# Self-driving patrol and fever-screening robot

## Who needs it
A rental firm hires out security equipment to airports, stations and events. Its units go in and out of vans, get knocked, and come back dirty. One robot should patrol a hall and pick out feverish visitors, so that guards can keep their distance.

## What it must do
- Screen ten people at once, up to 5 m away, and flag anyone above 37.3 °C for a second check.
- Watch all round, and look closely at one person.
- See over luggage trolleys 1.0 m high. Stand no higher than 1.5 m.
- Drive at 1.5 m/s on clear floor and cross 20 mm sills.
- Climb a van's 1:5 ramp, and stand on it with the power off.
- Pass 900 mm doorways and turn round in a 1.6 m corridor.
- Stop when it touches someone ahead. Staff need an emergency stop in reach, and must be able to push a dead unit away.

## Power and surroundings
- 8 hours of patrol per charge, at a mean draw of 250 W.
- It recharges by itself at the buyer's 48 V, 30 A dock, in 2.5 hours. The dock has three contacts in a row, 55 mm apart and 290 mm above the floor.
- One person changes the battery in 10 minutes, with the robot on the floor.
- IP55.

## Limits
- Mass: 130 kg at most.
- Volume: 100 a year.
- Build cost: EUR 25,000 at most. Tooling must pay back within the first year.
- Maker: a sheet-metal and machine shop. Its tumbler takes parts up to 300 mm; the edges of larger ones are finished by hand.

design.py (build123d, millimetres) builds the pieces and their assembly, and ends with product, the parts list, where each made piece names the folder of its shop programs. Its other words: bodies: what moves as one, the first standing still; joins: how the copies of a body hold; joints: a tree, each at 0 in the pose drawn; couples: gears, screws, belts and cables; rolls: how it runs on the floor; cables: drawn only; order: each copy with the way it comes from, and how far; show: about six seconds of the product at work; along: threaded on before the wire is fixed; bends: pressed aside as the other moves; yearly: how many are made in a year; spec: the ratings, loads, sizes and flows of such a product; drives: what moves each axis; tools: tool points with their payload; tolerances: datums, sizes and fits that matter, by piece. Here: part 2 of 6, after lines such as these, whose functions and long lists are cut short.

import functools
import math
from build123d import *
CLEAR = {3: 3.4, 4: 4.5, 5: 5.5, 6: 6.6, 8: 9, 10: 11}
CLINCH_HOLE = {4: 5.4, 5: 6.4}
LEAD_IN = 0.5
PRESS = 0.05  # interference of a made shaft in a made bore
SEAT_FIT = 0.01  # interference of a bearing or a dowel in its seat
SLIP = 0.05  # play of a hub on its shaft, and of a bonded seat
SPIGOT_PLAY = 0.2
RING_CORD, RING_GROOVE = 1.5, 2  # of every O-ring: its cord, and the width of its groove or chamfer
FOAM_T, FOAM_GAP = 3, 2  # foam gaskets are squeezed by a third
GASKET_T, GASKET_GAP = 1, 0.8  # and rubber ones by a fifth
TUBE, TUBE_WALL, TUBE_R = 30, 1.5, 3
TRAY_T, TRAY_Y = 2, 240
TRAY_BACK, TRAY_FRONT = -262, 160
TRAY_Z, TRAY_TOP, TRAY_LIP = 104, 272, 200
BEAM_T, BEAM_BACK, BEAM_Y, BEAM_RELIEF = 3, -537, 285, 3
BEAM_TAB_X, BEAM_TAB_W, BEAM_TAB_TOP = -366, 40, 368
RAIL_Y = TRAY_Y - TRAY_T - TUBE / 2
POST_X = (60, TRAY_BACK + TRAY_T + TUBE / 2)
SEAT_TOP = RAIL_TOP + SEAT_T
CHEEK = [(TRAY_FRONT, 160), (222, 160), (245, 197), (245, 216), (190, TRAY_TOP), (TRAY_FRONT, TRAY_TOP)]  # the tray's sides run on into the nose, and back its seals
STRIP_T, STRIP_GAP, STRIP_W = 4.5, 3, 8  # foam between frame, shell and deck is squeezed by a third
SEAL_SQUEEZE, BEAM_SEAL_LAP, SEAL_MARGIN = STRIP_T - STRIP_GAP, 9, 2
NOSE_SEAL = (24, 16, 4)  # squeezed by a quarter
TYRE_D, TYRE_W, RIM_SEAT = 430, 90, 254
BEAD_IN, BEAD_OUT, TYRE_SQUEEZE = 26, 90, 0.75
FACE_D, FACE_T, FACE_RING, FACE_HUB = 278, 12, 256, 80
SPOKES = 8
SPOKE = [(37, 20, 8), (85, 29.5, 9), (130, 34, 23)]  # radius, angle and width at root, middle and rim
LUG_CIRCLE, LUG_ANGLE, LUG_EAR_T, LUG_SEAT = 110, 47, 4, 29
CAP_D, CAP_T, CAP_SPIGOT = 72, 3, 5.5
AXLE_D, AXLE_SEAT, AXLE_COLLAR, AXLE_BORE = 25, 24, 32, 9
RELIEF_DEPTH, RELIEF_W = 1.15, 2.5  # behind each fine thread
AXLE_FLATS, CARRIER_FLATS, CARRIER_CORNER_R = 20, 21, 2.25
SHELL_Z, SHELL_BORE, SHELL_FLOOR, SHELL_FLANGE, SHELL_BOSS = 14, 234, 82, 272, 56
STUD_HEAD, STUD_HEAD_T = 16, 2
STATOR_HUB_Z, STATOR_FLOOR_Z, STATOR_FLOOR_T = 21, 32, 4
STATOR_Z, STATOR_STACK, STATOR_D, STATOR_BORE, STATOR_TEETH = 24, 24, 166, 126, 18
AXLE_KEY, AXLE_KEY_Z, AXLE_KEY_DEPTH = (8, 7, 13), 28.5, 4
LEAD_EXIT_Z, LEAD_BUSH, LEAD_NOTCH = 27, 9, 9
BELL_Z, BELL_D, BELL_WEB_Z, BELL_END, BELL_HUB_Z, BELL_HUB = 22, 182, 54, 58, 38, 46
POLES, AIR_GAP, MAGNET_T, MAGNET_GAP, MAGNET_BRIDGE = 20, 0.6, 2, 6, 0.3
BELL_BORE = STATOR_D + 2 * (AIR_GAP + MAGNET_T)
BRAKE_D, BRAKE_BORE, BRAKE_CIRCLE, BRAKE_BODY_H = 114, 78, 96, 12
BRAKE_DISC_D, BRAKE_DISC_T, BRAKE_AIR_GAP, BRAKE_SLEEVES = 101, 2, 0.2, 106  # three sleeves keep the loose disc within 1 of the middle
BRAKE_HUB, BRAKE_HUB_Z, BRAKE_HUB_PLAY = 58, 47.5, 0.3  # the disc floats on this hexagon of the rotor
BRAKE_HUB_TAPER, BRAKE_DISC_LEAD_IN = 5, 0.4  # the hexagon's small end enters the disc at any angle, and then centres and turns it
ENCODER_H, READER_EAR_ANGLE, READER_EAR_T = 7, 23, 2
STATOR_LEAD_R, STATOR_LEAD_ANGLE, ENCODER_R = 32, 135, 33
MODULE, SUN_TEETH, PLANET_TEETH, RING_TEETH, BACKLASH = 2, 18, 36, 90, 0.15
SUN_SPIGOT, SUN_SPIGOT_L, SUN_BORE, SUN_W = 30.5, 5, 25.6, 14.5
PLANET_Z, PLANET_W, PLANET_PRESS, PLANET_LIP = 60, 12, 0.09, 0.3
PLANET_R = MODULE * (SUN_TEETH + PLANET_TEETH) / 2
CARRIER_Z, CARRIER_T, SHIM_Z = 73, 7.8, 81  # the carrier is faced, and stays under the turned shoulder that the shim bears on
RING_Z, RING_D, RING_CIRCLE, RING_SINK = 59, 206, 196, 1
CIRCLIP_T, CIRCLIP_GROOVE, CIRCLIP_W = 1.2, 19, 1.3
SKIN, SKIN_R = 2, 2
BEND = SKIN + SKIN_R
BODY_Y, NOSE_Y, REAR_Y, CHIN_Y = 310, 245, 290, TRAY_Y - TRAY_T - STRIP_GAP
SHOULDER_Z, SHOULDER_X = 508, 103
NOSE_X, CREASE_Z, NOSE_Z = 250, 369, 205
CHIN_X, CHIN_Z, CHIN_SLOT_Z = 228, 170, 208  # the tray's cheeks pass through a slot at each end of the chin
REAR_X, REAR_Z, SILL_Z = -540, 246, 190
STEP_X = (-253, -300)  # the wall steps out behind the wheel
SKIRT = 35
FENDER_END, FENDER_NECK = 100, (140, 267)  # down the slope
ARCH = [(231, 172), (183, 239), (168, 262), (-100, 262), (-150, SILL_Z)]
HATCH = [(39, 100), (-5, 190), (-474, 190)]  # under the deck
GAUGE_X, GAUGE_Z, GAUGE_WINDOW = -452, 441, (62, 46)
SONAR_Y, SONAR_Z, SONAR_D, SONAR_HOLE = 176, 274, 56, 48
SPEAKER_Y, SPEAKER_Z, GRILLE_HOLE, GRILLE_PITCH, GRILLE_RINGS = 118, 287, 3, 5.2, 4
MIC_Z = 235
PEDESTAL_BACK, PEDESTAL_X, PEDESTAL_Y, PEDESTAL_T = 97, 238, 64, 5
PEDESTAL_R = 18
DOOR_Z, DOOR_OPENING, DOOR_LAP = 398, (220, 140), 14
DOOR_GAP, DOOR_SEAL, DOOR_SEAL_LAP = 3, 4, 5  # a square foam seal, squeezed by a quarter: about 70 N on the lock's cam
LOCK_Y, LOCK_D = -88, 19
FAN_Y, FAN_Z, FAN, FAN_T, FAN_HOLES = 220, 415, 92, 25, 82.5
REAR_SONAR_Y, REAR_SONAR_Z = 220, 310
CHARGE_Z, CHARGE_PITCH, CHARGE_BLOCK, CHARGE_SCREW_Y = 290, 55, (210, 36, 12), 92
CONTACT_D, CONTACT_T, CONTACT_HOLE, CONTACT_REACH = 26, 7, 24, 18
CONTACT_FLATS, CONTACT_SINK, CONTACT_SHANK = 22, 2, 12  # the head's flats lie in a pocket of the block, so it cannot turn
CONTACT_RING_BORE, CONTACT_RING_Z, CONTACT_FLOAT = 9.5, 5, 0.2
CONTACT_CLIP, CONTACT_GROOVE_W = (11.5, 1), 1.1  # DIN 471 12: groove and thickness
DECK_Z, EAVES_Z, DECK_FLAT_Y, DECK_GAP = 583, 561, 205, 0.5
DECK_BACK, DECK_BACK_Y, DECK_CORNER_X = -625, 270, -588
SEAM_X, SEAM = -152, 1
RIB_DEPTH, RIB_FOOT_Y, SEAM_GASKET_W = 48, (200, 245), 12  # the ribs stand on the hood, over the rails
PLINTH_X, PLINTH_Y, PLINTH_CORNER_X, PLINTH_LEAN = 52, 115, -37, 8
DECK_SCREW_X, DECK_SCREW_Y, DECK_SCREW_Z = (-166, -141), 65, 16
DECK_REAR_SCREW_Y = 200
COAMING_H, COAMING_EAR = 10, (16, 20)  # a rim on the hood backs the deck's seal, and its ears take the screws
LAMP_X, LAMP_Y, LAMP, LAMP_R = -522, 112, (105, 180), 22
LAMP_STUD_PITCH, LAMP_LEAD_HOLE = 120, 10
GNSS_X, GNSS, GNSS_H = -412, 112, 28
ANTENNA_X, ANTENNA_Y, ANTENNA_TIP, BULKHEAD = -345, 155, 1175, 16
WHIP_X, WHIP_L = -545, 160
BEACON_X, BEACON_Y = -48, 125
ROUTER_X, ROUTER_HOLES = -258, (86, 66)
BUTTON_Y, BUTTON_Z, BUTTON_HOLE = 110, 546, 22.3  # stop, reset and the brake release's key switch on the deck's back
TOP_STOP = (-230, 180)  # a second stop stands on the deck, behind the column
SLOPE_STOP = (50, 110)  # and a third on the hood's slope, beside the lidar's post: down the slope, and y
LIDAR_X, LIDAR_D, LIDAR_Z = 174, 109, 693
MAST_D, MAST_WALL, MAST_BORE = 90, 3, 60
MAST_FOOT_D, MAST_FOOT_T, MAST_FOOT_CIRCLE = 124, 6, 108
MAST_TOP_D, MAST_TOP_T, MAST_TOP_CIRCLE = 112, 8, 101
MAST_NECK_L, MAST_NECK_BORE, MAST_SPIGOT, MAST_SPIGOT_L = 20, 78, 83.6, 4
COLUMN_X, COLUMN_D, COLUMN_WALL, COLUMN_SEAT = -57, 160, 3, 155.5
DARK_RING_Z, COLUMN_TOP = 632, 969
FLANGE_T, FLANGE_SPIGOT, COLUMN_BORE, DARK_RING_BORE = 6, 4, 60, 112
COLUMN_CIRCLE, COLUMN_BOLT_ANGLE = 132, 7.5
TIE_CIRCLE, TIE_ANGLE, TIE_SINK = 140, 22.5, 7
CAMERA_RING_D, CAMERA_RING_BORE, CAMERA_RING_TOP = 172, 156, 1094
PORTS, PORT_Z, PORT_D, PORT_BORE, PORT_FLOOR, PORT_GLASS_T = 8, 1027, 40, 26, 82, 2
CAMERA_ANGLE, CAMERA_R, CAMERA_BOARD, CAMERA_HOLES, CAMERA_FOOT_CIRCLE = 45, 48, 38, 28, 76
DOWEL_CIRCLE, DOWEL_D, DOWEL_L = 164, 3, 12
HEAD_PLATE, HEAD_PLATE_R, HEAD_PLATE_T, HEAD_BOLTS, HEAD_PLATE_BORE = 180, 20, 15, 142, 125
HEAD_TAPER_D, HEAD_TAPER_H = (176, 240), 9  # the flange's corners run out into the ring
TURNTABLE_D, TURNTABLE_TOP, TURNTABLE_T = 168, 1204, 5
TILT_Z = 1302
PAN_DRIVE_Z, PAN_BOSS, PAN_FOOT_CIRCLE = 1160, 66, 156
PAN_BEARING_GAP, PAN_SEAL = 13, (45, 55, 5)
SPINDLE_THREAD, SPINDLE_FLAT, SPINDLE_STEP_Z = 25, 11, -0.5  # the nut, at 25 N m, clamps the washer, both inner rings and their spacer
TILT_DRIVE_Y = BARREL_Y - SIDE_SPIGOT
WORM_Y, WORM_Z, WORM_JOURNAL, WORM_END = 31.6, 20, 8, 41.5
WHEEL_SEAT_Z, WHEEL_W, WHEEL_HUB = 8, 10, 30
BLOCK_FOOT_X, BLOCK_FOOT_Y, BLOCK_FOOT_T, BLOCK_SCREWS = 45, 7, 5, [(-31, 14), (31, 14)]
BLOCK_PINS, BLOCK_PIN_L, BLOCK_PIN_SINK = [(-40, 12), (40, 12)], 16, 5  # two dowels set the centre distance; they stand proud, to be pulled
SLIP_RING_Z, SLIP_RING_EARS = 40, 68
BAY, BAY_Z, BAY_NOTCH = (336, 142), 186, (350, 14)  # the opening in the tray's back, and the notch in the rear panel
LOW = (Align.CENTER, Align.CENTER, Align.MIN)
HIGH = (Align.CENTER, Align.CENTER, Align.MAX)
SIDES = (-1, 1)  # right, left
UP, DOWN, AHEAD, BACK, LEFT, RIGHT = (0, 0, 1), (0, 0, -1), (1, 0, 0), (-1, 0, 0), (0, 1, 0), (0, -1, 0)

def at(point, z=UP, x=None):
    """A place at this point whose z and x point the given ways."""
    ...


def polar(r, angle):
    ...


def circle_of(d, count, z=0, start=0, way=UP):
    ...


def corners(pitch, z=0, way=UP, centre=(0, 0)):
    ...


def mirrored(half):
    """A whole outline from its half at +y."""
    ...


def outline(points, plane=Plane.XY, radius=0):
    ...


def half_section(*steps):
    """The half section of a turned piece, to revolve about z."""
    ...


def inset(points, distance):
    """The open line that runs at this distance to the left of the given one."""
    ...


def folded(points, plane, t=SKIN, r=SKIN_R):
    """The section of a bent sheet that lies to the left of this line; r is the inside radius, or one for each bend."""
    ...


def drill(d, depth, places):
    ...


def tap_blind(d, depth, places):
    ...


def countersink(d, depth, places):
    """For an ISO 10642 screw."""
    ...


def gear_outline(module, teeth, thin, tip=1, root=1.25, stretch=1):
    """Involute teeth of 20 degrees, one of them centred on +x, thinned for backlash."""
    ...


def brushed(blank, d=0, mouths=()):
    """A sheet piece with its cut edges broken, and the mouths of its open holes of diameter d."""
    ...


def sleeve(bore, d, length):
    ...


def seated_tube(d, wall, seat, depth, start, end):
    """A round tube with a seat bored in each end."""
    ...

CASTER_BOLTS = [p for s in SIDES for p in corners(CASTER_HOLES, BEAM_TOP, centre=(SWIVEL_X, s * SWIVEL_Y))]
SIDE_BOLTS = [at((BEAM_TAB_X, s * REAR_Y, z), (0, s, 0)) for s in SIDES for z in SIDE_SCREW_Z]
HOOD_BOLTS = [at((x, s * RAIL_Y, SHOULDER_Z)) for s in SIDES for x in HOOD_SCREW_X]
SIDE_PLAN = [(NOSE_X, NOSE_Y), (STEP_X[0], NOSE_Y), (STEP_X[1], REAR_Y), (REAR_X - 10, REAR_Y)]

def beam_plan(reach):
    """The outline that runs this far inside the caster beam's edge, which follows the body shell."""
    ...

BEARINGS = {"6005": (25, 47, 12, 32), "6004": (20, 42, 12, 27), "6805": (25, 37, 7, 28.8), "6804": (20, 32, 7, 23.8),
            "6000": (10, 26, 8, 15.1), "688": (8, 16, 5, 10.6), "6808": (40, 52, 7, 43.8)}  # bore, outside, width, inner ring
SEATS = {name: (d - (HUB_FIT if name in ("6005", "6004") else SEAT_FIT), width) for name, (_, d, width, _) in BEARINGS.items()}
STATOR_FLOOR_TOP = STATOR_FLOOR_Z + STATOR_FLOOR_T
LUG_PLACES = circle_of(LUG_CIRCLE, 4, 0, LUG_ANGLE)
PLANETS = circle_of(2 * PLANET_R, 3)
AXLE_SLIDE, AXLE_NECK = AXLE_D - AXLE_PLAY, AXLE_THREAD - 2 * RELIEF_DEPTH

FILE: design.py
def spoke_side(side):
    return [polar(r, angle + side * math.degrees(width / 2 / r)) for r, angle, width in SPOKE]


def wheel_face_blank():
    with BuildPart() as face:
        with BuildSketch() as spoke:
            with BuildLine():
                for side in SIDES:
                    ThreePointArc(*spoke_side(side))
                for end in (0, -1):
                    Line(spoke_side(-1)[end], spoke_side(1)[end])
            make_face()
        extrude(amount=FACE_T)
        with BuildSketch():
            Circle(FACE_D / 2)
            Circle(FACE_RING / 2, mode=Mode.SUBTRACT)
            Circle(FACE_HUB / 2)
            with PolarLocations(0, SPOKES):
                add(spoke.sketch)
            with PolarLocations((LUG_CIRCLE + FACE_HUB) / 4 - 3, 4, LUG_ANGLE):
                SlotCenterToCenter((LUG_CIRCLE - FACE_HUB) / 2 + 6, 20)  # an ear for each lug nut
        extrude(amount=FACE_T)
    return face.part


@functools.cache
def make_wheel_face():
    with BuildPart() as face:
        add(wheel_face_blank())
        drill(SHELL_BOSS, FACE_T, [at((0, 0, FACE_T))])
        lugs = [Pos(0, 0, FACE_T) * p for p in LUG_PLACES]
        drill(LUG_SEAT, FACE_T - LUG_EAR_T, lugs)
        drill(CLEAR[10], FACE_T, lugs)
        chamfer(face.faces().sort_by(Axis.Z)[-1].outer_wire().edges(), 1.5)
    return face.part


def make_hub_cap():
    spigot = SHELL_BOSS + 2 * PRESS
    with BuildPart() as cap:
        revolve(half_section((0, CAP_T), (CAP_D, CAP_T, 2), (CAP_D, 0), (spigot, 0), (spigot, -CAP_SPIGOT, LEAD_IN), (48, -CAP_SPIGOT), (48, 0), (0, 0)), Axis.Z)
    return cap.part


@functools.cache
def make_tyre():
    r, half, bead, bore = TYRE_D / 2, TYRE_W / 2, (BEAD_OUT - BEAD_IN) / 2 + TYRE_SQUEEZE, RIM_SEAT / 2 - TYRE_SQUEEZE
    lip, shoulder = (FACE_D / 2 + 1, bead), (r - 15, half - 9)
    with BuildPart() as tyre:
        with BuildSketch(Plane.XZ):
            with BuildLine():
                Polyline((r, 0), (bore, 0), (bore, bead), lip)
                ThreePointArc(lip, (172, half), shoulder)
                TangentArc((r, 0), shoulder, tangent=(0, 1))
            make_face()
            with Locations((r, 7), (r - 4, 21)):
                Rectangle(8, 3, mode=Mode.SUBTRACT)  # tread grooves
            mirror(about=Plane.XZ)
        revolve(axis=Axis.Z)
        with Locations(*[Rot(0, 0, k * 15 + s * 4) * Pos(r - 5, 0, s * 33) * Rot(25 * s, -38 * s, 0) for k in range(24) for s in SIDES]):
            Box(14, 3, 18, mode=Mode.SUBTRACT)  # shoulder sipes
    return tyre.part


STATOR_KEYWAY = AXLE_D / 2 + AXLE_KEY[1] - AXLE_KEY_DEPTH + 0.3
STATOR_LEAD = at((*polar(STATOR_LEAD_R, STATOR_LEAD_ANGLE), STATOR_FLOOR_TOP))
READER_EARS = [Pos(*polar(ENCODER_R, s * READER_EAR_ANGLE)) for s in SIDES]
LEAD_NOTCH_TOP = LEAD_EXIT_Z + LEAD_NOTCH / 2


@functools.cache
def make_stator_carrier():
    bore, seat, end = AXLE_D + SLIP, STATOR_BORE - SLIP, STATOR_Z + STATOR_STACK
    with BuildPart() as carrier:
        revolve(half_section((bore, STATOR_HUB_Z, LEAD_IN), (36, STATOR_HUB_Z), (38, STATOR_HUB_Z + 1), (38, STATOR_FLOOR_Z), (seat, STATOR_FLOOR_Z, LEAD_IN),
                             (seat, end), (seat + 4, end), (seat + 4, end + 3), (BRAKE_D + 4, end + 3, LEAD_IN), (BRAKE_D + 4, STATOR_FLOOR_TOP),
                             (bore, STATOR_FLOOR_TOP)), Axis.Z)
        with Locations((STATOR_KEYWAY / 2, 0, STATOR_HUB_Z)):
            Box(STATOR_KEYWAY, AXLE_KEY[0], STATOR_FLOOR_TOP - STATOR_HUB_Z, align=LOW, mode=Mode.SUBTRACT)
        with Locations((0, 0, STATOR_HUB_Z)):  # the leads are fed into the axle first; this notch comes down over them
            Box(AXLE_D, LEAD_NOTCH, LEAD_NOTCH_TOP - STATOR_HUB_Z, align=(Align.MAX, Align.CENTER, Align.MIN), mode=Mode.SUBTRACT)
        drill(CLEAR[4], STATOR_FLOOR_T, circle_of(BRAKE_CIRCLE, 3, STATOR_FLOOR_TOP))
        drill(LEAD_BUSH, STATOR_FLOOR_T, [STATOR_LEAD])
        drill(3, STATOR_FLOOR_T, [Pos(0, 0, STATOR_FLOOR_TOP) * p for p in READER_EARS])
    return carrier.part


@functools.cache
def make_stator_core():
    with BuildPart() as core:
        with BuildSketch():
            Circle(STATOR_D / 2)
            Circle(STATOR_D / 2 - 2.5, mode=Mode.SUBTRACT)
            with PolarLocations(STATOR_D / 2, STATOR_TEETH, 180 / STATOR_TEETH):
                Rectangle(8, 3, mode=Mode.SUBTRACT)
            with PolarLocations((STATOR_D + STATOR_BORE) / 4, STATOR_TEETH):
                Rectangle((STATOR_D - STATOR_BORE) / 2 - 3, 10)
            Circle(STATOR_BORE / 2 + 5)
            Circle(STATOR_BORE / 2, mode=Mode.SUBTRACT)
        extrude(amount=STATOR_STACK)
    return core.part


@functools.cache
def make_stator_winding():
    with BuildPart() as winding:
        coils = [Plane((*polar(68.5, a), STATOR_STACK / 2), x_dir=UP, z_dir=(*polar(1, a), 0)) for a in range(0, 360, 360 // STATOR_TEETH)]
        with BuildSketch(*coils):
            RectangleRounded(STATOR_STACK + 9, 21, 4)
            Rectangle(STATOR_STACK, 10, mode=Mode.SUBTRACT)
        extrude(amount=10.5)
        revolve(half_section((140, -5), (146, -5), (146, -2), (140, -2)), Axis.Z)  # phase links
    return winding.part


def tapered_hexagon(*steps):
    """Through these (across flats, z)."""
    with BuildPart() as prism:
        for across, z in steps:
            with BuildSketch(Plane.XY.offset(z)):
                RegularPolygon(across / 2, 6, major_radius=False)
        loft(ruled=True)
    return prism.part


@functools.cache
def make_rotor_bell():
    """Its closed web keeps the gears' grease from brake and encoder."""
    seat, width = SEATS["6805"]
    shoulder, sun = BELL_HUB_Z + 2 * width, BELL_END - SUN_SPIGOT_L
    with BuildPart() as bell:
        revolve(half_section((BELL_BORE, BELL_Z), (BELL_D, BELL_Z), (BELL_D, BELL_END, 2), (SUN_SPIGOT, BELL_END, LEAD_IN), (SUN_SPIGOT, sun), (seat - 3, sun),
                             (seat - 3, shoulder), (seat, shoulder), (seat, BELL_HUB_Z, LEAD_IN), (BELL_HUB, BELL_HUB_Z, LEAD_IN),
                             (BELL_HUB, BELL_WEB_Z), (BELL_BORE, BELL_WEB_Z)), Axis.Z)
        hub = [(BRAKE_HUB - 2 * BRAKE_HUB_TAPER, BRAKE_HUB_Z - BRAKE_HUB_TAPER), (BRAKE_HUB, BRAKE_HUB_Z), (BRAKE_HUB, BELL_WEB_Z)]
        add(tapered_hexagon(*hub) - make_disc(BELL_HUB - 2, BELL_WEB_Z))
    return bell.part


@functools.cache
def make_rotor_magnets():
    """Thin bridges join the single magnets to one ring"""
    with BuildPart() as magnets:
        with BuildSketch():
            Circle(BELL_BORE / 2)
            Circle(STATOR_D / 2 + AIR_GAP, mode=Mode.SUBTRACT)
            with PolarLocations(STATOR_D / 2, POLES):
                Rectangle(2 * (AIR_GAP + MAGNET_T - MAGNET_BRIDGE), MAGNET_GAP, mode=Mode.SUBTRACT)
        extrude(amount=STATOR_STACK)
    return magnets.part


BRAKE_SLOT = BRAKE_DISC_T + BRAKE_AIR_GAP


def make_brake_magnet():
    """Coil, springs and armature, and the counter plate on three sleeves that set the air gap; drawn released."""
    armature = BRAKE_BODY_H - 2
    with BuildPart() as brake:
        revolve(half_section((BRAKE_BORE, 0), (BRAKE_D, 0), (BRAKE_D, armature, LEAD_IN), (BRAKE_D - 3, armature), (BRAKE_D - 3, BRAKE_BODY_H), (BRAKE_BORE, BRAKE_BODY_H)), Axis.Z)
        with Locations(*circle_of(BRAKE_SLEEVES, 3, BRAKE_BODY_H, 60)):
            Cylinder(2, BRAKE_SLOT, align=LOW)
        add(Pos(0, 0, BRAKE_BODY_H + BRAKE_SLOT) * sleeve(BRAKE_BORE, BRAKE_D, 2))
        drill(4, 8, circle_of(BRAKE_CIRCLE, 3, 0, 0, DOWN))
    return brake.part


def make_brake_disc():
    hole = BRAKE_HUB + BRAKE_HUB_PLAY
    with BuildPart() as disc:
        Cylinder(BRAKE_DISC_D / 2, BRAKE_DISC_T, align=LOW)
        add(tapered_hexagon((hole, 0), (hole, BRAKE_DISC_T - BRAKE_DISC_LEAD_IN), (hole + 2 * BRAKE_DISC_LEAD_IN, BRAKE_DISC_T)), mode=Mode.SUBTRACT)
    return disc.part


def make_encoder_reader():
    """About the axle."""
    with BuildPart() as reader:
        with BuildSketch():
            SlotArc(Edge.make_circle(ENCODER_R, start_angle=-READER_EAR_ANGLE, end_angle=READER_EAR_ANGLE), 7)
        extrude(amount=READER_EAR_T)
        with Locations((ENCODER_R, 0)):
            Box(8, 14, ENCODER_H, align=LOW)
        drill(CLEAR[3], READER_EAR_T, [Pos(0, 0, READER_EAR_T) * p for p in READER_EARS])
    return reader.part


@functools.cache
def make_sun_gear():
    with BuildPart() as sun:
        extrude(gear_outline(MODULE, SUN_TEETH, BACKLASH), amount=SUN_W)
        revolve(half_section((0, 0), (SUN_SPIGOT + PRESS, 0), (SUN_SPIGOT + PRESS, -SUN_SPIGOT_L, LEAD_IN), (0, -SUN_SPIGOT_L)), Axis.Z)  # knurled
        Hole(SUN_BORE / 2)
    return sun.part


PLANET_SEAT, PLANET_FLOOR = BEARINGS["6000"][1] - PLANET_PRESS, (PLANET_W - BEARINGS["6000"][2]) / 2
PLANET_BEARING_Z = PLANET_Z + PLANET_FLOOR


@functools.cache
def make_planet():
    """The bearing snaps in behind a lip."""
    lip, top = BEARINGS["6000"][1] - 2 * PLANET_LIP, PLANET_W - PLANET_FLOOR
    with BuildPart() as planet:
        extrude(gear_outline(MODULE, PLANET_TEETH, BACKLASH), amount=PLANET_W)
        revolve(half_section((0, 0), (22, 0), (22, PLANET_FLOOR), (PLANET_SEAT, PLANET_FLOOR), (PLANET_SEAT, top), (lip, top), (lip, top + 0.8),
                             (lip + 1.2, PLANET_W), (0, PLANET_W)), Axis.Z, mode=Mode.SUBTRACT)
    return planet.part


def make_planet_pin():
    bore, _, width, _ = BEARINGS["6000"]
    collar = CARRIER_Z - PLANET_BEARING_Z
    with BuildPart() as pin:
        revolve(half_section((0, 0), (bore + SEAT_FIT, 0, LEAD_IN), (bore + SEAT_FIT, width), (14, width), (14, collar), (10 + PRESS, collar),
                             (10 + PRESS, collar + CARRIER_T, LEAD_IN), (0, collar + CARRIER_T)), Axis.Z)
    return pin.part


def make_planet_carrier():
    """Pressed on the axle's round and flats; the mill's round corners lie beyond them."""
    with BuildPart() as carrier:
        with BuildSketch(mode=Mode.PRIVATE) as flats:
            Circle((AXLE_SLIDE - PRESS) / 2)
            Rectangle(CARRIER_FLATS - PRESS, 2 * AXLE_D, mode=Mode.INTERSECT)
            RectangleRounded(CARRIER_FLATS - PRESS, 14 + 2 * CARRIER_CORNER_R, CARRIER_CORNER_R)
        with BuildSketch():
            Circle(26)
            with PolarLocations(PLANET_R / 2, 3):
                SlotCenterToCenter(PLANET_R, 28)
            add(flats.sketch, mode=Mode.SUBTRACT)
        extrude(amount=CARRIER_T)
        drill(10, CARRIER_T, [Pos(0, 0, CARRIER_T) * p for p in PLANETS])
    return carrier.part


RING_W = SHELL_FLOOR + RING_SINK - RING_Z


@functools.cache
def make_ring_gear():
    with BuildPart() as ring:
        Cylinder(RING_D / 2, RING_W, align=LOW)
        extrude(gear_outline(MODULE, RING_TEETH, -BACKLASH, tip=1.25, root=0.9), amount=RING_W, mode=Mode.SUBTRACT)
        drill(MODULE * (RING_TEETH + 3), RING_W - PLANET_W - 2, [at((0, 0, RING_W))])
        drill(CLEAR[4], RING_W, circle_of(RING_CIRCLE, 6, RING_W, 30))
    return ring.part


def make_wheel_stud():
    with BuildPart() as stud:
        revolve(half_section((0, -STUD_HEAD_T), (STUD_HEAD, -STUD_HEAD_T), (STUD_HEAD, 0), (10, 0), (10, 20, 0.8), (0, 20)), Axis.Z)
    return stud.part


def make_circlip(groove=CIRCLIP_GROOVE, t=CIRCLIP_T):
    r = groove / 2
    with BuildPart() as clip:
        with BuildSketch():
            with Locations((0, 0.05 * r)):
                Circle(1.22 * r)
            with Locations((0, -0.63 * r)):
                Rectangle(1.22 * r, r, align=(Align.CENTER, Align.MAX))  # lugs
            Circle(1.42 * r, mode=Mode.INTERSECT)
            with Locations(*[(s * 0.4 * r, -1.15 * r) for s in SIDES]):
                Circle(0.1 * r, mode=Mode.SUBTRACT)
            Circle(r, mode=Mode.SUBTRACT)
            Rectangle(0.38 * r, groove, align=(Align.CENTER, Align.MAX), mode=Mode.SUBTRACT)
        extrude(amount=t)
    return clip.part


# ======== Body panels, in the robot's own coordinates
HOOD_LINE = [(TRAY_FRONT + 3, CHIN_Z), (CHIN_X, CHIN_Z), (NOSE_X, NOSE_Z), (NOSE_X, CREASE_Z), (SHOULDER_X, SHOULDER_Z), (DECK_BACK, SHOULDER_Z)]
SLOPE_L = math.dist(HOOD_LINE[3], HOOD_LINE[4])
SLOPE_ANGLE = math.degrees(math.atan2(SHOULDER_Z - CREASE_Z, NOSE_X - SHOULDER_X))
SHOULDER = Plane((SHOULDER_X, 0, SHOULDER_Z), x_dir=AHEAD, z_dir=UP)
SLOPE = Plane(SHOULDER.location * Rot(0, SLOPE_ANGLE, 0))
NOSE = Plane((NOSE_X, 0, 0), x_dir=LEFT, z_dir=AHEAD)
PANEL_TOP = SHOULDER_Z - SKIN
REAR = Plane((REAR_X - SKIN, 0, 0), x_dir=RIGHT, z_dir=BACK)  # the rear panel's outer face
SONARS = [NOSE.location * Pos(s * SONAR_Y, SONAR_Z) for s in SIDES] + [REAR.location * Pos(s * REAR_SONAR_Y, REAR_SONAR_Z) for s in SIDES]
GRILLE = [(0, 0), *[polar(ring * GRILLE_PITCH, 60 * k / ring) for ring in range(1, GRILLE_RINGS + 1) for k in range(6 * ring)]]
SOUND_HOLES = [*[NOSE.location * Pos(s * SPEAKER_Y + u, SPEAKER_Z + v) for s in SIDES for u, v in GRILLE], NOSE.location * Pos(0, MIC_Z)]
FANS = [Pos(s * FAN_Y, FAN_Z) for s in SIDES]
CONTACTS = [Pos(k * CHARGE_PITCH, 0) for k in (-1, 0, 1)]
CHARGE_SCREWS = [Pos(s * CHARGE_SCREW_Y, 0) for s in SIDES]
DOOR_SIZE = tuple(v + 2 * DOOR_LAP for v in DOOR_OPENING)


def skirt(face, shape):
    """The two skirts that fold down from a face of the hood; shape is their side view, x along the face, from its top."""
    with BuildPart() as skirts:
        for line in ([(BODY_Y, -SKIRT), (BODY_Y, 0), (BODY_Y - 10, 0)], [(10 - BODY_Y, 0), (-BODY_Y, 0), (-BODY_Y, -SKIRT)]):
            extrude(folded(line, Plane.YZ), amount=800, both=True)
        extrude(outline(shape, Plane.XZ), amount=BODY_Y, both=True, mode=Mode.INTERSECT)
    return face * skirts.part


def hood_blank():
    edge, mitre = BODY_Y - BEND, SKIRT * math.tan(math.radians(SLOPE_ANGLE / 2)) + 0.25
    back, stretch = DECK_CORNER_X - SHOULDER_X, 1 / math.cos(math.radians(SLOPE_ANGLE))
    with BuildPart() as hood:
        extrude(folded(HOOD_LINE, Plane.XZ), amount=edge, both=True)
        for s in SIDES:
            fender = [(FENDER_END, BODY_Y), (FENDER_END, edge - 1), FENDER_NECK, (SLOPE_L - 4, NOSE_Y), (600, NOSE_Y), (600, BODY_Y)]
            extrude(outline([(x, s * y) for x, y in fender], SLOPE), amount=300, both=True, mode=Mode.SUBTRACT)
            tail = [(DECK_CORNER_X, edge - 1), (DECK_CORNER_X, edge), (DECK_BACK, edge), (DECK_BACK, DECK_BACK_Y)]
            extrude(outline([(x, s * y) for x, y in tail]), amount=SHOULDER_Z, mode=Mode.SUBTRACT)
            with Locations((CHIN_X, s * (CHIN_Y + 50), CHIN_SLOT_Z)):
                Box(200, 100, 100, align=HIGH, mode=Mode.SUBTRACT)
        add(skirt(SHOULDER, [(back, 0), (back, -BEND - 6), (back + 68, -SKIRT), (-mitre, -SKIRT), (-3, -BEND - 3), (-3, 0)]))
        add(skirt(SLOPE, [(3, 0), (3, -BEND - 3), (mitre, -SKIRT), (FENDER_END - 32, -SKIRT), (FENDER_END, -BEND - 2), (FENDER_END, 0)]))
        extrude(outline(mirrored(HATCH), Plane.XY.offset(SHOULDER_Z), 10), amount=-SKIN, mode=Mode.SUBTRACT)
        with BuildSketch(SLOPE) as well:  # the lidar's pedestal rises through the slope
            Rectangle((PEDESTAL_X - SHOULDER_X + 1.7) * stretch, 2 * PEDESTAL_Y + 0.4, align=(Align.MIN, Align.CENTER))
            fillet(well.vertices().group_by(Axis.X)[-1], PEDESTAL_R)
        extrude(amount=5, both=True, mode=Mode.SUBTRACT)
        with Locations((PEDESTAL_BACK + 10, 0, SHOULDER_Z)):
            Box(20, 2 * PEDESTAL_Y + 0.4, 20, align=HIGH, mode=Mode.SUBTRACT)
        drill(CLEAR[6], SKIN, HOOD_BOLTS)  # a size up, for the play between two weldments
        drill(SONAR_HOLE, SKIN, SONARS[:2])
        drill(BUTTON_HOLE, SKIN, [FRONT_STOP])
        drill(GRILLE_HOLE, SKIN, SOUND_HOLES)
    return hood.part


def make_hood():
    return brushed(hood_blank(), GRILLE_HOLE, SOUND_HOLES)


def left_side_blank():
    nose = inset(HOOD_LINE, SKIN)[2:5]
    with BuildPart() as panel:
        extrude(folded(SIDE_PLAN, Plane.XY), amount=PANEL_TOP)
        lower = [(REAR_X, PANEL_TOP), (REAR_X, REAR_Z), (STEP_X[1] - 50, REAR_Z), (STEP_X[1] - 14, SILL_Z), *reversed(ARCH)]
        extrude(outline([*lower, *nose], Plane.XZ, 3), amount=BODY_Y, both=True, mode=Mode.INTERSECT)
        drill(CLEAR[4], SKIN, SIDE_BOLTS[2:])
    return panel.part


def make_left_side():
    return brushed(left_side_blank())


def right_side_blank():
    with BuildPart() as panel:
        add(mirror(left_side_blank(), Plane.XZ, mode=Mode.PRIVATE))
        with BuildSketch(Plane.XZ.offset(REAR_Y)):
            with Locations((GAUGE_X, GAUGE_Z)):
                RectangleRounded(*GAUGE_WINDOW, 2)
        extrude(amount=-SKIN, mode=Mode.SUBTRACT)
    return panel.part


def make_right_side():
    return brushed(right_side_blank())


def rear_panel_blank():
    """Seen from behind, its outer face at z = 0."""
    with BuildPart() as panel:
        with BuildSketch():
            with Locations((0, (REAR_Z + PANEL_TOP) / 2)):
                Rectangle(2 * REAR_Y, PANEL_TOP - REAR_Z)
            with Locations((0, DOOR_Z)):
                RectangleRounded(*DOOR_OPENING, 8, mode=Mode.SUBTRACT)
            with Locations((0, REAR_Z)):
                RectangleRounded(BAY_NOTCH[0], 2 * BAY_NOTCH[1], 6, mode=Mode.SUBTRACT)
        extrude(amount=-SKIN)
        drill(FAN - 6, SKIN, FANS)
        drill(CLEAR[5], SKIN, [fan * p for fan in FANS for p in corners((FAN_HOLES, FAN_HOLES))])
        drill(SONAR_HOLE, SKIN, [Pos(s * REAR_SONAR_Y, REAR_SONAR_Z) for s in SIDES])
        drill(CONTACT_HOLE, SKIN, [Pos(0, CHARGE_Z) * p for p in CONTACTS])
        drill(CLINCH_HOLE[5], SKIN, [Pos(0, CHARGE_Z) * p for p in CHARGE_SCREWS])
    return panel.part


def make_rear_panel():
    return brushed(rear_panel_blank())


def make_beam_seal():
    """Tape, folded over the caster beam's edge and squeezed between it and the shell; it runs on outside the tabs."""
    with BuildPart() as seal:
        with BuildSketch():
            add(outline(beam_plan(-STRIP_T)))
            add(outline(beam_plan(BEAM_SEAL_LAP)), mode=Mode.SUBTRACT)
            with Locations(*[(BEAM_TAB_X, s * (BEAM_Y - BEAM_T)) for s in SIDES]):
                Rectangle(BEAM_TAB_W, 2 * BEAM_T, mode=Mode.SUBTRACT)
            with Locations(*[(POST_X[1], s * RAIL_Y) for s in SIDES]):
                Rectangle(TUBE, TUBE, mode=Mode.SUBTRACT)
            with Locations(*[(p.position.X, p.position.Y) for p in CASTER_BOLTS]):
                Circle(9.5, mode=Mode.SUBTRACT)
        extrude(amount=STRIP_T)
        with BuildSketch():
            add(outline(beam_plan(-STRIP_T)))
            add(outline(beam_plan(0)), mode=Mode.SUBTRACT)
        extrude(amount=-BEAM_T)
    return seal.part


def strip_along(line, start, end):
    """The band from start to end on the left of this line."""
    return outline([*inset(line, start), *reversed(inset(line, end))])


def make_side_seal():
    """Between tray and side panel, in one piece from the caster beam over the wheel's arch to the nose."""
    edge, (tip_x, tip_z) = [(TRAY_BACK, ARCH[2][1]), *ARCH[2::-1]], CHEEK[3]
    with BuildPart() as seal:
        with BuildSketch():
            add(strip_along(edge, SEAL_MARGIN, SEAL_MARGIN + STRIP_W))
            add(outline([(ARCH[0][0] + STRIP_W / 2, ARCH[0][1]), (tip_x, ARCH[0][1]), (tip_x, tip_z), (ARCH[1][0] + 3 * STRIP_W, tip_z)]))
            add(outline([(TRAY_BACK, TRAY_Z), *CHEEK[1:5], (TRAY_BACK, TRAY_TOP)]), mode=Mode.INTERSECT)
        extrude(amount=STRIP_T)
    return seal.part


def make_chin_seal():
    with BuildPart() as strip:
        Box(2 * (TRAY_Y - TRAY_T - STRIP_T), STRIP_W, STRIP_T, align=LOW)
    return strip.part


def make_cheek_seal():
    """Inside a cheek, it meets the chin's edge from the chin seal on; its tip runs past the cheek, and the nose seal comes down on it."""
    level, tip = CHIN_Z + (SKIN - STRIP_W) / 2, NOSE_X - SKIN
    (x0, z0), (x1, z1) = CHEEK[1:3]
    slope = (z1 - z0) / (x1 - x0)
    line = [(TRAY_FRONT, level), (x0 + (level - z0) / slope, level), (tip, z0 + (tip - x0) * slope), (tip, CHIN_SLOT_Z + 1)]
    with BuildPart() as seal:
        extrude(strip_along(line, 0, STRIP_W), amount=STRIP_T)
    return seal.part


def make_nose_seal():
    """Inside the nose, it closes the end of the chin's slot against the cheek's edge and both its seals."""
    with BuildPart() as pad:
        Box(*NOSE_SEAL, align=(Align.CENTER, Align.MIN, Align.MAX))
    return pad.part


def make_pedestal_wall():
    foot = SHOULDER_Z - (PEDESTAL_X - SHOULDER_X) * math.tan(math.radians(SLOPE_ANGLE)) - 5
    with BuildPart() as wall:
        plan = [(PEDESTAL_BACK, -PEDESTAL_Y), (PEDESTAL_X, -PEDESTAL_Y), (PEDESTAL_X, PEDESTAL_Y), (PEDESTAL_BACK, PEDESTAL_Y)]
        extrude(folded(plan, Plane.XY.offset(foot), r=PEDESTAL_R - SKIN), amount=SHOULDER_Z - foot)
        under = [(PEDESTAL_BACK, SHOULDER_Z - 8), (PEDESTAL_BACK, foot), (PEDESTAL_X - PEDESTAL_R - 10, foot)]
        extrude(outline(under, Plane.XZ), amount=PEDESTAL_Y, both=True, mode=Mode.SUBTRACT)
    return wall.part


def make_pedestal_top():
    with BuildPart() as top:
        with BuildSketch() as plan:
            with Locations((PEDESTAL_BACK - LIDAR_X, 0)):
                Rectangle(PEDESTAL_X - SKIN - PEDESTAL_BACK, 2 * (PEDESTAL_Y - SKIN), align=(Align.MIN, Align.CENTER))
            fillet(plan.vertices().group_by(Axis.X)[-1], PEDESTAL_R - SKIN)
            Circle(MAST_BORE / 2, mode=Mode.SUBTRACT)
        extrude(amount=-PEDESTAL_T)
        drill(5, PEDESTAL_T, circle_of(MAST_FOOT_CIRCLE, 4))
    return top.part


def make_door():
    with BuildPart() as door:
        with BuildSketch():
            RectangleRounded(*DOOR_SIZE, 6)
            with Locations((-LOCK_Y, 0)):
                Circle(LOCK_D / 2 + 0.1, mode=Mode.SUBTRACT)
        extrude(amount=SKIN)
    return door.part

def make_door_gasket():
    with BuildPart() as gasket:
        with BuildSketch():
            for lap, mode in ((DOOR_SEAL_LAP + DOOR_SEAL, Mode.ADD), (DOOR_SEAL_LAP, Mode.SUBTRACT)):
                RectangleRounded(*(v + 2 * lap for v in DOOR_OPENING), lap, mode=mode)
        extrude(amount=DOOR_SEAL)
    return gasket.part


CONTACT_SEAT = CHARGE_BLOCK[2] - CONTACT_SINK
CONTACT_POCKET = (CONTACT_D + 1, CONTACT_FLATS + 0.2)


def make_charge_block():
    length, width, t = CHARGE_BLOCK
    with BuildPart() as block:
        with BuildSketch():
            RectangleRounded(length, width, 6)
        extrude(amount=t)
        with BuildSketch(Plane.XY.offset(t)):
            with Locations(*CONTACTS):
                RectangleRounded(*CONTACT_POCKET, 5.5)
        extrude(amount=-CONTACT_SINK, mode=Mode.SUBTRACT)
        seats = [Pos(0, 0, CONTACT_SEAT) * p for p in CONTACTS]
        drill(CONTACT_SHANK, CONTACT_SEAT, seats)
        with Locations(*seats):
            Cone(CONTACT_SHANK / 2, CONTACT_SHANK / 2 + 1, 1, align=HIGH, mode=Mode.SUBTRACT)  # leads the O-ring in
        drill(CLEAR[5], t, [Pos(0, 0, t) * p for p in CHARGE_SCREWS])
    return block.part


def make_charge_gasket():
    with BuildPart() as gasket:
        with BuildSketch():
            RectangleRounded(*CHARGE_BLOCK[:2], 6)
        extrude(amount=GASKET_T)
        drill(CONTACT_HOLE, GASKET_T, [Pos(0, 0, GASKET_T) * p for p in CONTACTS])
        drill(CLEAR[5], GASKET_T, [Pos(0, 0, GASKET_T) * p for p in CHARGE_SCREWS])
    return gasket.part


def make_charge_contact():
    """Its z = 0 is the block's back. One piece of brass from the dock to the ring terminal, which is screwed to its end; no clamping force passes through the block."""
    shank, top, clip = CONTACT_SHANK - SLIP, CONTACT_SEAT + CONTACT_T, -CONTACT_FLOAT - CONTACT_CLIP[1]
    with BuildPart() as contact:
        revolve(half_section((0, top), (CONTACT_D, top, 2), (CONTACT_D, CONTACT_SEAT), (shank, CONTACT_SEAT), (shank, -CONTACT_REACH, LEAD_IN), (0, -CONTACT_REACH)), Axis.Z)
        for d, z, width in ((CONTACT_RING_BORE, CONTACT_RING_Z - RING_GROOVE / 2, RING_GROOVE), (CONTACT_CLIP[0], clip, CONTACT_GROOVE_W)):
            revolve(half_section((d, z), (shank, z), (shank, z + width), (d, z + width)), Axis.Z, mode=Mode.SUBTRACT)
        with Locations((0, 0, CONTACT_SEAT)):
            with GridLocations(0, CONTACT_FLATS + 4, 1, 2):
                Box(CONTACT_D, 4, CONTACT_T, align=LOW, mode=Mode.SUBTRACT)
        tap_blind(6, 10.5, [at((0, 0, -CONTACT_REACH), DOWN)])
    return contact.part


# ======== Deck and plinth
DECK_LINE = [(BODY_Y, SHOULDER_Z + DECK_GAP), (BODY_Y, EAVES_Z), (DECK_FLAT_Y, DECK_Z), (-DECK_FLAT_Y, DECK_Z), (-BODY_Y, EAVES_Z), (-BODY_Y, SHOULDER_Z + DECK_GAP)]
LEANING = Plane(Pos(0, 0, SHOULDER_Z) * Rot(0, -PLINTH_LEAN, 0))
PLINTH_FOOT = Pos(PLINTH_X, 0, 0) * LEANING.location
FRONT_PLAN = mirrored([(PLINTH_CORNER_X - PLINTH_X, BODY_Y - BEND - 1), (0, PLINTH_Y)])[::-1]
BACK_PLAN = mirrored([(DECK_CORNER_X - 1, BODY_Y - BEND - 1.5), (DECK_BACK, DECK_BACK_Y)])
DECK_BOLTS = [at((x, s * BODY_Y, SHOULDER_Z + DECK_SCREW_Z), (0, s, 0)) for x in reversed(DECK_SCREW_X) for s in SIDES]
DECK_BOLTS += [at((DECK_BACK, s * DECK_REAR_SCREW_Y, SHOULDER_Z + DECK_SCREW_Z), BACK) for s in SIDES]
DECK_BOLTS += [PLINTH_FOOT * at((0, s * DECK_SCREW_Y, DECK_SCREW_Z), AHEAD) for s in SIDES]
COAMING_IN = SKIN + STRIP_GAP  # from the outside of the deck's walls
COAMING_EARS = [p * Pos(0, 0, -COAMING_IN) for p in DECK_BOLTS]
LAMPS = [Pos(LAMP_X, s * LAMP_Y, DECK_Z) for s in SIDES]
LAMP_STUDS = [Pos(0, s * LAMP_STUD_PITCH / 2) for s in SIDES]
BULKHEADS = [*[Pos(ANTENNA_X, s * ANTENNA_Y, DECK_Z) for s in SIDES], Pos(GNSS_X, 0, DECK_Z), Pos(WHIP_X, 0, DECK_Z), Pos(BEACON_X, BEACON_Y, DECK_Z)]
ROUTER_BOLTS = corners(ROUTER_HOLES, DECK_Z, centre=(ROUTER_X, 0))
REAR_STOP, RESET, RELEASE = [at((DECK_BACK, k * BUTTON_Y, BUTTON_Z), BACK) for k in (-1, 0, 1)]
FRONT_STOP = SLOPE.location * Pos(*SLOPE_STOP)
STOPS = [REAR_STOP, Pos(*TOP_STOP, DECK_Z), FRONT_STOP]


def under_deck():
    """The room under the deck's sheet, to which its end walls are trimmed."""
    with BuildSketch(Plane.YZ) as room:
        Polygon(*inset(DECK_LINE, SKIN), align=None)
        fillet(room.vertices().filter_by(lambda v: v.Y > EAVES_Z - 10), SKIN_R)
    return room.sketch


def deck_blank():
    with BuildPart() as deck:
        extrude(folded(DECK_LINE, Plane.YZ.offset(DECK_BACK)), amount=SEAM_X - SEAM / 2 - DECK_BACK, dir=AHEAD)
        corner = [(DECK_CORNER_X, BODY_Y + 1), (DECK_CORNER_X, BODY_Y - BEND - 1), (DECK_BACK, DECK_BACK_Y), (DECK_BACK, BODY_Y + 1)]
        for s in SIDES:
            extrude(outline([(x, s * y) for x, y in corner]), amount=DECK_Z, mode=Mode.SUBTRACT)
        drill(CLEAR[4], SKIN, DECK_BOLTS[2:4])
        drill(CLEAR[5], SKIN, [lamp * p for lamp in LAMPS for p in LAMP_STUDS])
        drill(LAMP_LEAD_HOLE, SKIN, LAMPS)
        drill(BULKHEAD + 0.3, SKIN, BULKHEADS[:4])
        drill(BUTTON_HOLE, SKIN, [STOPS[1]])
        drill(CLEAR[4], SKIN, ROUTER_BOLTS)
    return deck.part


def make_deck():
    return brushed(deck_blank())


def deck_back_blank():
    with BuildPart() as back:
        extrude(folded(BACK_PLAN, Plane.XY), amount=DECK_Z)
        extrude(under_deck(), amount=700, both=True, mode=Mode.INTERSECT)
        drill(BUTTON_HOLE, SKIN, [REAR_STOP, RESET, RELEASE])
        drill(CLEAR[4], SKIN, DECK_BOLTS[4:6])
    return back.part


def make_deck_back():
    return brushed(deck_back_blank())


def plinth_blank():
    corner = PLINTH_CORNER_X - PLINTH_X
    with BuildPart() as plinth:
        extrude(folded(DECK_LINE, Plane.YZ.offset(SEAM_X + SEAM / 2)), amount=PLINTH_X - SEAM_X, dir=AHEAD)
        front = mirrored([(50, BODY_Y + 1), (corner, BODY_Y + 1), (corner, BODY_Y - BEND - 1), (0, PLINTH_Y)])
        extrude(outline(front, Plane(PLINTH_FOOT)), amount=100, both=True, mode=Mode.SUBTRACT)
        drill(COLUMN_D + 1, SKIN, [Pos(COLUMN_X, 0, DECK_Z)])
        drill(BULKHEAD + 0.3, SKIN, BULKHEADS[4:])
        drill(CLEAR[4], SKIN, DECK_BOLTS[:2])
    return plinth.part


def make_plinth():
    return brushed(plinth_blank())


def plinth_front_blank():
    with BuildPart() as front:
        extrude(folded(FRONT_PLAN, Plane(PLINTH_FOOT)), amount=100, both=True)
        extrude(under_deck(), amount=700, both=True, mode=Mode.INTERSECT)
        drill(CLEAR[4], SKIN, DECK_BOLTS[6:])
    return front.part


def make_plinth_front():
    return brushed(plinth_front_blank())


def make_seam_rib():
    """A bulkhead on two feet; it clears the coamings, and the cables pass between the feet."""
    inner, outer = RIB_FOOT_Y
    arch, ledge = DECK_Z - SKIN - RIB_DEPTH, SHOULDER_Z + COAMING_H
    lower = [(inner - 25, arch), (inner, SHOULDER_Z), (outer, SHOULDER_Z), (outer + COAMING_H, ledge), (BODY_Y, ledge), (BODY_Y, DECK_Z)]
    with BuildPart() as rib:
        extrude(under_deck(), amount=SKIN, dir=AHEAD)
        extrude(outline([*lower, *[(-y, z) for y, z in reversed(lower)]], Plane.YZ), amount=SKIN, dir=AHEAD, mode=Mode.INTERSECT)
    return rib.part


def make_seam_gasket():
    with BuildPart() as gasket:
        extrude(under_deck(), amount=FOAM_T, dir=AHEAD)
        extrude(outline(inset(DECK_LINE, SKIN + SEAM_GASKET_W), Plane.YZ), amount=FOAM_T, dir=AHEAD, mode=Mode.SUBTRACT)
        split(bisect_by=Plane.XY.offset(SHOULDER_Z + COAMING_H), keep=Keep.TOP)
    return gasket.part


def make_lamp_gasket():
    with BuildPart() as gasket:
        with BuildSketch():
            RectangleRounded(*LAMP, LAMP_R)
            Circle(LAMP_LEAD_HOLE / 2, mode=Mode.SUBTRACT)
        extrude(amount=GASKET_T)
        drill(CLEAR[5], GASKET_T, [Pos(0, 0, GASKET_T) * p for p in LAMP_STUDS])
    return gasket.part


def make_column_collar():
    return sleeve(COLUMN_D - 2 * SEAL_SQUEEZE, COLUMN_D + 9, STRIP_T)


def inside_wall(plan, reach):
    """The line that runs this far inside an end wall of the deck, and ends as far inside its sides."""
    line = inset(plan, reach)
    (x0, y0), (x1, y1) = line[:2]
    y = math.copysign(BODY_Y - reach, y0)
    x = x1 + (x0 - x1) * (y - y1) / (y0 - y1)
    return [(x, y), *line[1:3], (x, -y)]


def inside_deck(reach):
    """The room that lies this far inside the deck's walls, as high as the coamings."""
    back, front = inside_wall(BACK_PLAN, reach), inside_wall(FRONT_PLAN, reach)
    with BuildPart() as room:
        extrude(outline([*back, (PLINTH_X, back[-1][1]), (PLINTH_X, back[0][1])], Plane.XY.offset(SHOULDER_Z)), amount=COAMING_H)
        extrude(outline([*front, (50, front[-1][1]), (50, front[0][1])], Plane(PLINTH_FOOT)), amount=100, both=True, mode=Mode.SUBTRACT)
    return room.part


def make_deck_gasket():
    """Tape, stuck all round the coamings and squeezed by the deck's walls."""
    return inside_deck(COAMING_IN - STRIP_T) - inside_deck(COAMING_IN)


def coaming_ears(places):
    with Locations(*places):
        Box(*COAMING_EAR, SKIN, align=HIGH)
    drill(CLINCH_HOLE[4], SKIN, places)


def make_side_coaming():
    """The left one."""
    back, front = inside_wall(BACK_PLAN, COAMING_IN)[0][0] + SKIN, PLINTH_X + inside_wall(FRONT_PLAN, COAMING_IN)[0][0] - 2 * SKIN
    with BuildPart() as coaming:
        with Locations(((back + front) / 2, BODY_Y - COAMING_IN - SKIN / 2, SHOULDER_Z)):
            Box(front - back, SKIN, COAMING_H, align=LOW)
        coaming_ears(COAMING_EARS[1:4:2])
    return coaming.part


def make_rear_coaming():
    with BuildPart() as coaming:
        extrude(folded(inside_wall(BACK_PLAN, COAMING_IN), Plane.XY.offset(SHOULDER_Z)), amount=COAMING_H)
        coaming_ears(COAMING_EARS[4:6])
    return coaming.part


def make_front_coaming():
    with BuildPart() as coaming:
        extrude(folded(inside_wall(FRONT_PLAN, COAMING_IN), Plane(PLINTH_FOOT)), amount=100, both=True)
        with Locations((0, 0, SHOULDER_Z)):
            Box(2 * BODY_Y, 2 * BODY_Y, COAMING_H, align=LOW, mode=Mode.INTERSECT)
        coaming_ears(COAMING_EARS[6:])
    return coaming.part


# ======== Lidar post
MAST_FOOT_Z = SHOULDER_Z + GASKET_GAP
MAST_L = LIDAR_Z - MAST_TOP_T - MAST_NECK_L - MAST_FOOT_Z - MAST_FOOT_T


def make_lidar_post():
    return sleeve(MAST_D - 2 * MAST_WALL, MAST_D, MAST_L)


def post_ring(t):
    with BuildPart() as ring:
        add(sleeve(MAST_BORE, MAST_FOOT_D, t))
        drill(CLEAR[5], t, circle_of(MAST_FOOT_CIRCLE, 4, t))
    return ring.part


def make_post_foot():
    return post_ring(MAST_FOOT_T)


def make_post_gasket():
    return post_ring(GASKET_T)


def make_lidar_seat():
    end = -MAST_NECK_L - MAST_SPIGOT_L
    with BuildPart() as seat:
        revolve(half_section((MAST_NECK_BORE, MAST_TOP_T), (MAST_TOP_D, MAST_TOP_T, LEAD_IN), (MAST_TOP_D, 0, LEAD_IN), (MAST_D, 0), (MAST_D, -MAST_NECK_L),
                             (MAST_SPIGOT, -MAST_NECK_L), (MAST_SPIGOT, end, LEAD_IN), (MAST_NECK_BORE, end)), Axis.Z)
        drill(CLEAR[4], MAST_TOP_T, circle_of(MAST_TOP_CIRCLE, 4, MAST_TOP_T, 45))
    return seat.part


# ======== Column
COLUMN_BASE_L = DARK_RING_Z - SEAT_TOP - FLANGE_T
COLUMN_FOOT_Z = DARK_RING_Z + FLANGE_T
COLUMN_L = COLUMN_TOP - COLUMN_FOOT_Z - 2 * FLANGE_T
FLANGE_H = FLANGE_T + FLANGE_SPIGOT
CAMERA_RING_Z = COLUMN_TOP - FLANGE_T
PORT_PLACES = [at((*polar(PORT_FLOOR, a), PORT_Z - CAMERA_RING_Z), (*polar(1, a), 0), UP) for a in range(0, 360, 360 // PORTS)]
CAMERA_PLACES = [at((*polar(CAMERA_R, a), PORT_Z - COLUMN_TOP), (*polar(1, a), 0), UP) for a in range(0, 360, 90)]
CAMERA_SCREWS = [Pos(s * CAMERA_HOLES / 2, 0) for s in SIDES]


def make_column_base():
    return seated_tube(COLUMN_D, COLUMN_WALL, COLUMN_SEAT, FLANGE_SPIGOT + 1, 0, COLUMN_BASE_L)


def make_column():
    return seated_tube(COLUMN_D, COLUMN_WALL, COLUMN_SEAT, FLANGE_SPIGOT + 1, 0, COLUMN_L)


def column_flange(bore):
    spigot = COLUMN_SEAT - 2 * SPIGOT_PLAY
    with BuildPart() as flange:
        revolve(half_section((bore, 0, 1), (COLUMN_D, 0, LEAD_IN), (COLUMN_D, FLANGE_T), (spigot, FLANGE_T), (spigot, FLANGE_H, LEAD_IN), (bore, FLANGE_H, 1)), Axis.Z)
    return flange.part


def make_column_ring():
    with BuildPart() as ring:
        add(column_flange(DARK_RING_BORE))
        drill(CLEAR[8], FLANGE_H, circle_of(COLUMN_CIRCLE, 6, FLANGE_H))
    return ring.part


def make_column_foot():
    with BuildPart() as foot:
        add(column_flange(COLUMN_BORE))
        drill(CLEAR[8], FLANGE_H, circle_of(COLUMN_CIRCLE, 6, FLANGE_H, COLUMN_BOLT_ANGLE))
    return foot.part


def make_column_top():
    """Upside down, so its angles run the other way."""
    with BuildPart() as top:
        add(column_flange(COLUMN_BORE))
        drill(15, FLANGE_H, circle_of(COLUMN_CIRCLE, 6, FLANGE_H, -COLUMN_BOLT_ANGLE))  # the column's bolts and their key pass here
        drill(6, FLANGE_H, circle_of(TIE_CIRCLE, 4, FLANGE_H, -TIE_ANGLE))
        drill(4, FLANGE_H, circle_of(CAMERA_FOOT_CIRCLE, 2, FLANGE_H))
    return top.part


def make_camera_ring():
    top, socket = CAMERA_RING_TOP - CAMERA_RING_Z, COLUMN_D + SPIGOT_PLAY
    with BuildPart() as ring:
        revolve(half_section((socket, 0, LEAD_IN), (CAMERA_RING_D, 0, 3), (CAMERA_RING_D, top, LEAD_IN), (CAMERA_RING_BORE, top, LEAD_IN),
                             (CAMERA_RING_BORE, FLANGE_T), (socket, FLANGE_T)), Axis.Z)
        drill(PORT_D, 10, [p * Pos(0, 0, 10) for p in PORT_PLACES])
        drill(PORT_BORE, 10, PORT_PLACES)
        drill(DOWEL_D, DOWEL_L / 2 + 1, circle_of(DOWEL_CIRCLE, 2, top))
    return ring.part


def make_camera_carrier():
    height = PORT_Z - COLUMN_TOP + CAMERA_BOARD / 2 + 4
    with BuildPart() as carrier:
        for plane in (Plane.XZ, Plane.YZ):
            extrude(folded([(-CAMERA_R, height), (-CAMERA_R, 0), (CAMERA_R, 0), (CAMERA_R, height)], plane), amount=CAMERA_BOARD / 2, both=True)
        with BuildSketch():
            Rectangle(2 * (CAMERA_R - 10), 2 * (CAMERA_R - 10))
        extrude(amount=SKIN)
        drill(COLUMN_BORE - 10, SKIN, [Pos(0, 0, SKIN)])
        drill(CLEAR[4], SKIN, circle_of(CAMERA_FOOT_CIRCLE, 2, SKIN, -CAMERA_ANGLE))
        drill(CLEAR[3], SKIN, [p * q for p in CAMERA_PLACES for q in CAMERA_SCREWS])
        drill(12, SKIN, CAMERA_PLACES)
    return carrier.part


def head_plate():
    with BuildPart() as plate:
        with BuildSketch():
            RectangleRounded(HEAD_PLATE, HEAD_PLATE, HEAD_PLATE_R)
            Circle(HEAD_PLATE_BORE / 2, mode=Mode.SUBTRACT)
        extrude(amount=HEAD_PLATE_T)
    return plate.part


def make_head_flange():
    with BuildPart() as flange:
        add(head_plate())
        ties = circle_of(TIE_CIRCLE, 4, HEAD_PLATE_T, TIE_ANGLE)
        drill(CLEAR[6], HEAD_PLATE_T, ties)
        drill(11, TIE_SINK, ties)
        drill(8, HEAD_PLATE_T, corners((HEAD_BOLTS, HEAD_BOLTS), HEAD_PLATE_T))
        drill(DOWEL_D + 0.1, HEAD_PLATE_T, circle_of(DOWEL_CIRCLE, 2, HEAD_PLATE_T))
        revolve(half_section((HEAD_TAPER_D[0], 0), (HEAD_TAPER_D[1], 0), (HEAD_TAPER_D[1], HEAD_TAPER_H)), Axis.Z, mode=Mode.SUBTRACT)
    return flange.part


def make_head_foot():
    with BuildPart() as foot:
        add(head_plate())
        drill(CLEAR[8], HEAD_PLATE_T, corners((HEAD_BOLTS, HEAD_BOLTS), HEAD_PLATE_T))
        countersink(5, HEAD_PLATE_T, circle_of(PAN_FOOT_CIRCLE, 4, 0, 45, DOWN))
    return foot.part


# ======== Pan axis: base and spindle have z downward from the face that carries the worm drive
PAN_DRIVE = at((COLUMN_X, 0, PAN_DRIVE_Z), DOWN, AHEAD)
TILT_DRIVE = at((COLUMN_X, TILT_DRIVE_Y, TILT_Z), RIGHT, BACK)
DRIVES = [PAN_DRIVE, TILT_DRIVE]
PAN_BEARING_TOP = -2 * BEARINGS["6808"][2] - PAN_BEARING_GAP
PAN_BOSS_TOP = PAN_BEARING_TOP - PAN_SEAL[2] - 1
SPINDLE_TOP = PAN_DRIVE_Z - TURNTABLE_TOP + TURNTABLE_T
WHEEL_END = WORM_Z + WHEEL_W / 2
PAN_WHEEL_Z, PAN_CIRCLIP_Z = WORM_Z - WHEEL_W / 2, 2 * WORM_Z - WHEEL_SEAT_Z  # the pan wheel lies hub outward, clear of the nut, between a shoulder and a circlip
SPINDLE_END, SPINDLE_NECK = SLIP_RING_Z - 2, SPINDLE_THREAD - 2 * RELIEF_DEPTH
BLOCK_BOLTS, BLOCK_DOWELS = [Pos(x, y) for x, y in BLOCK_SCREWS], [Pos(x, y) for x, y in BLOCK_PINS]
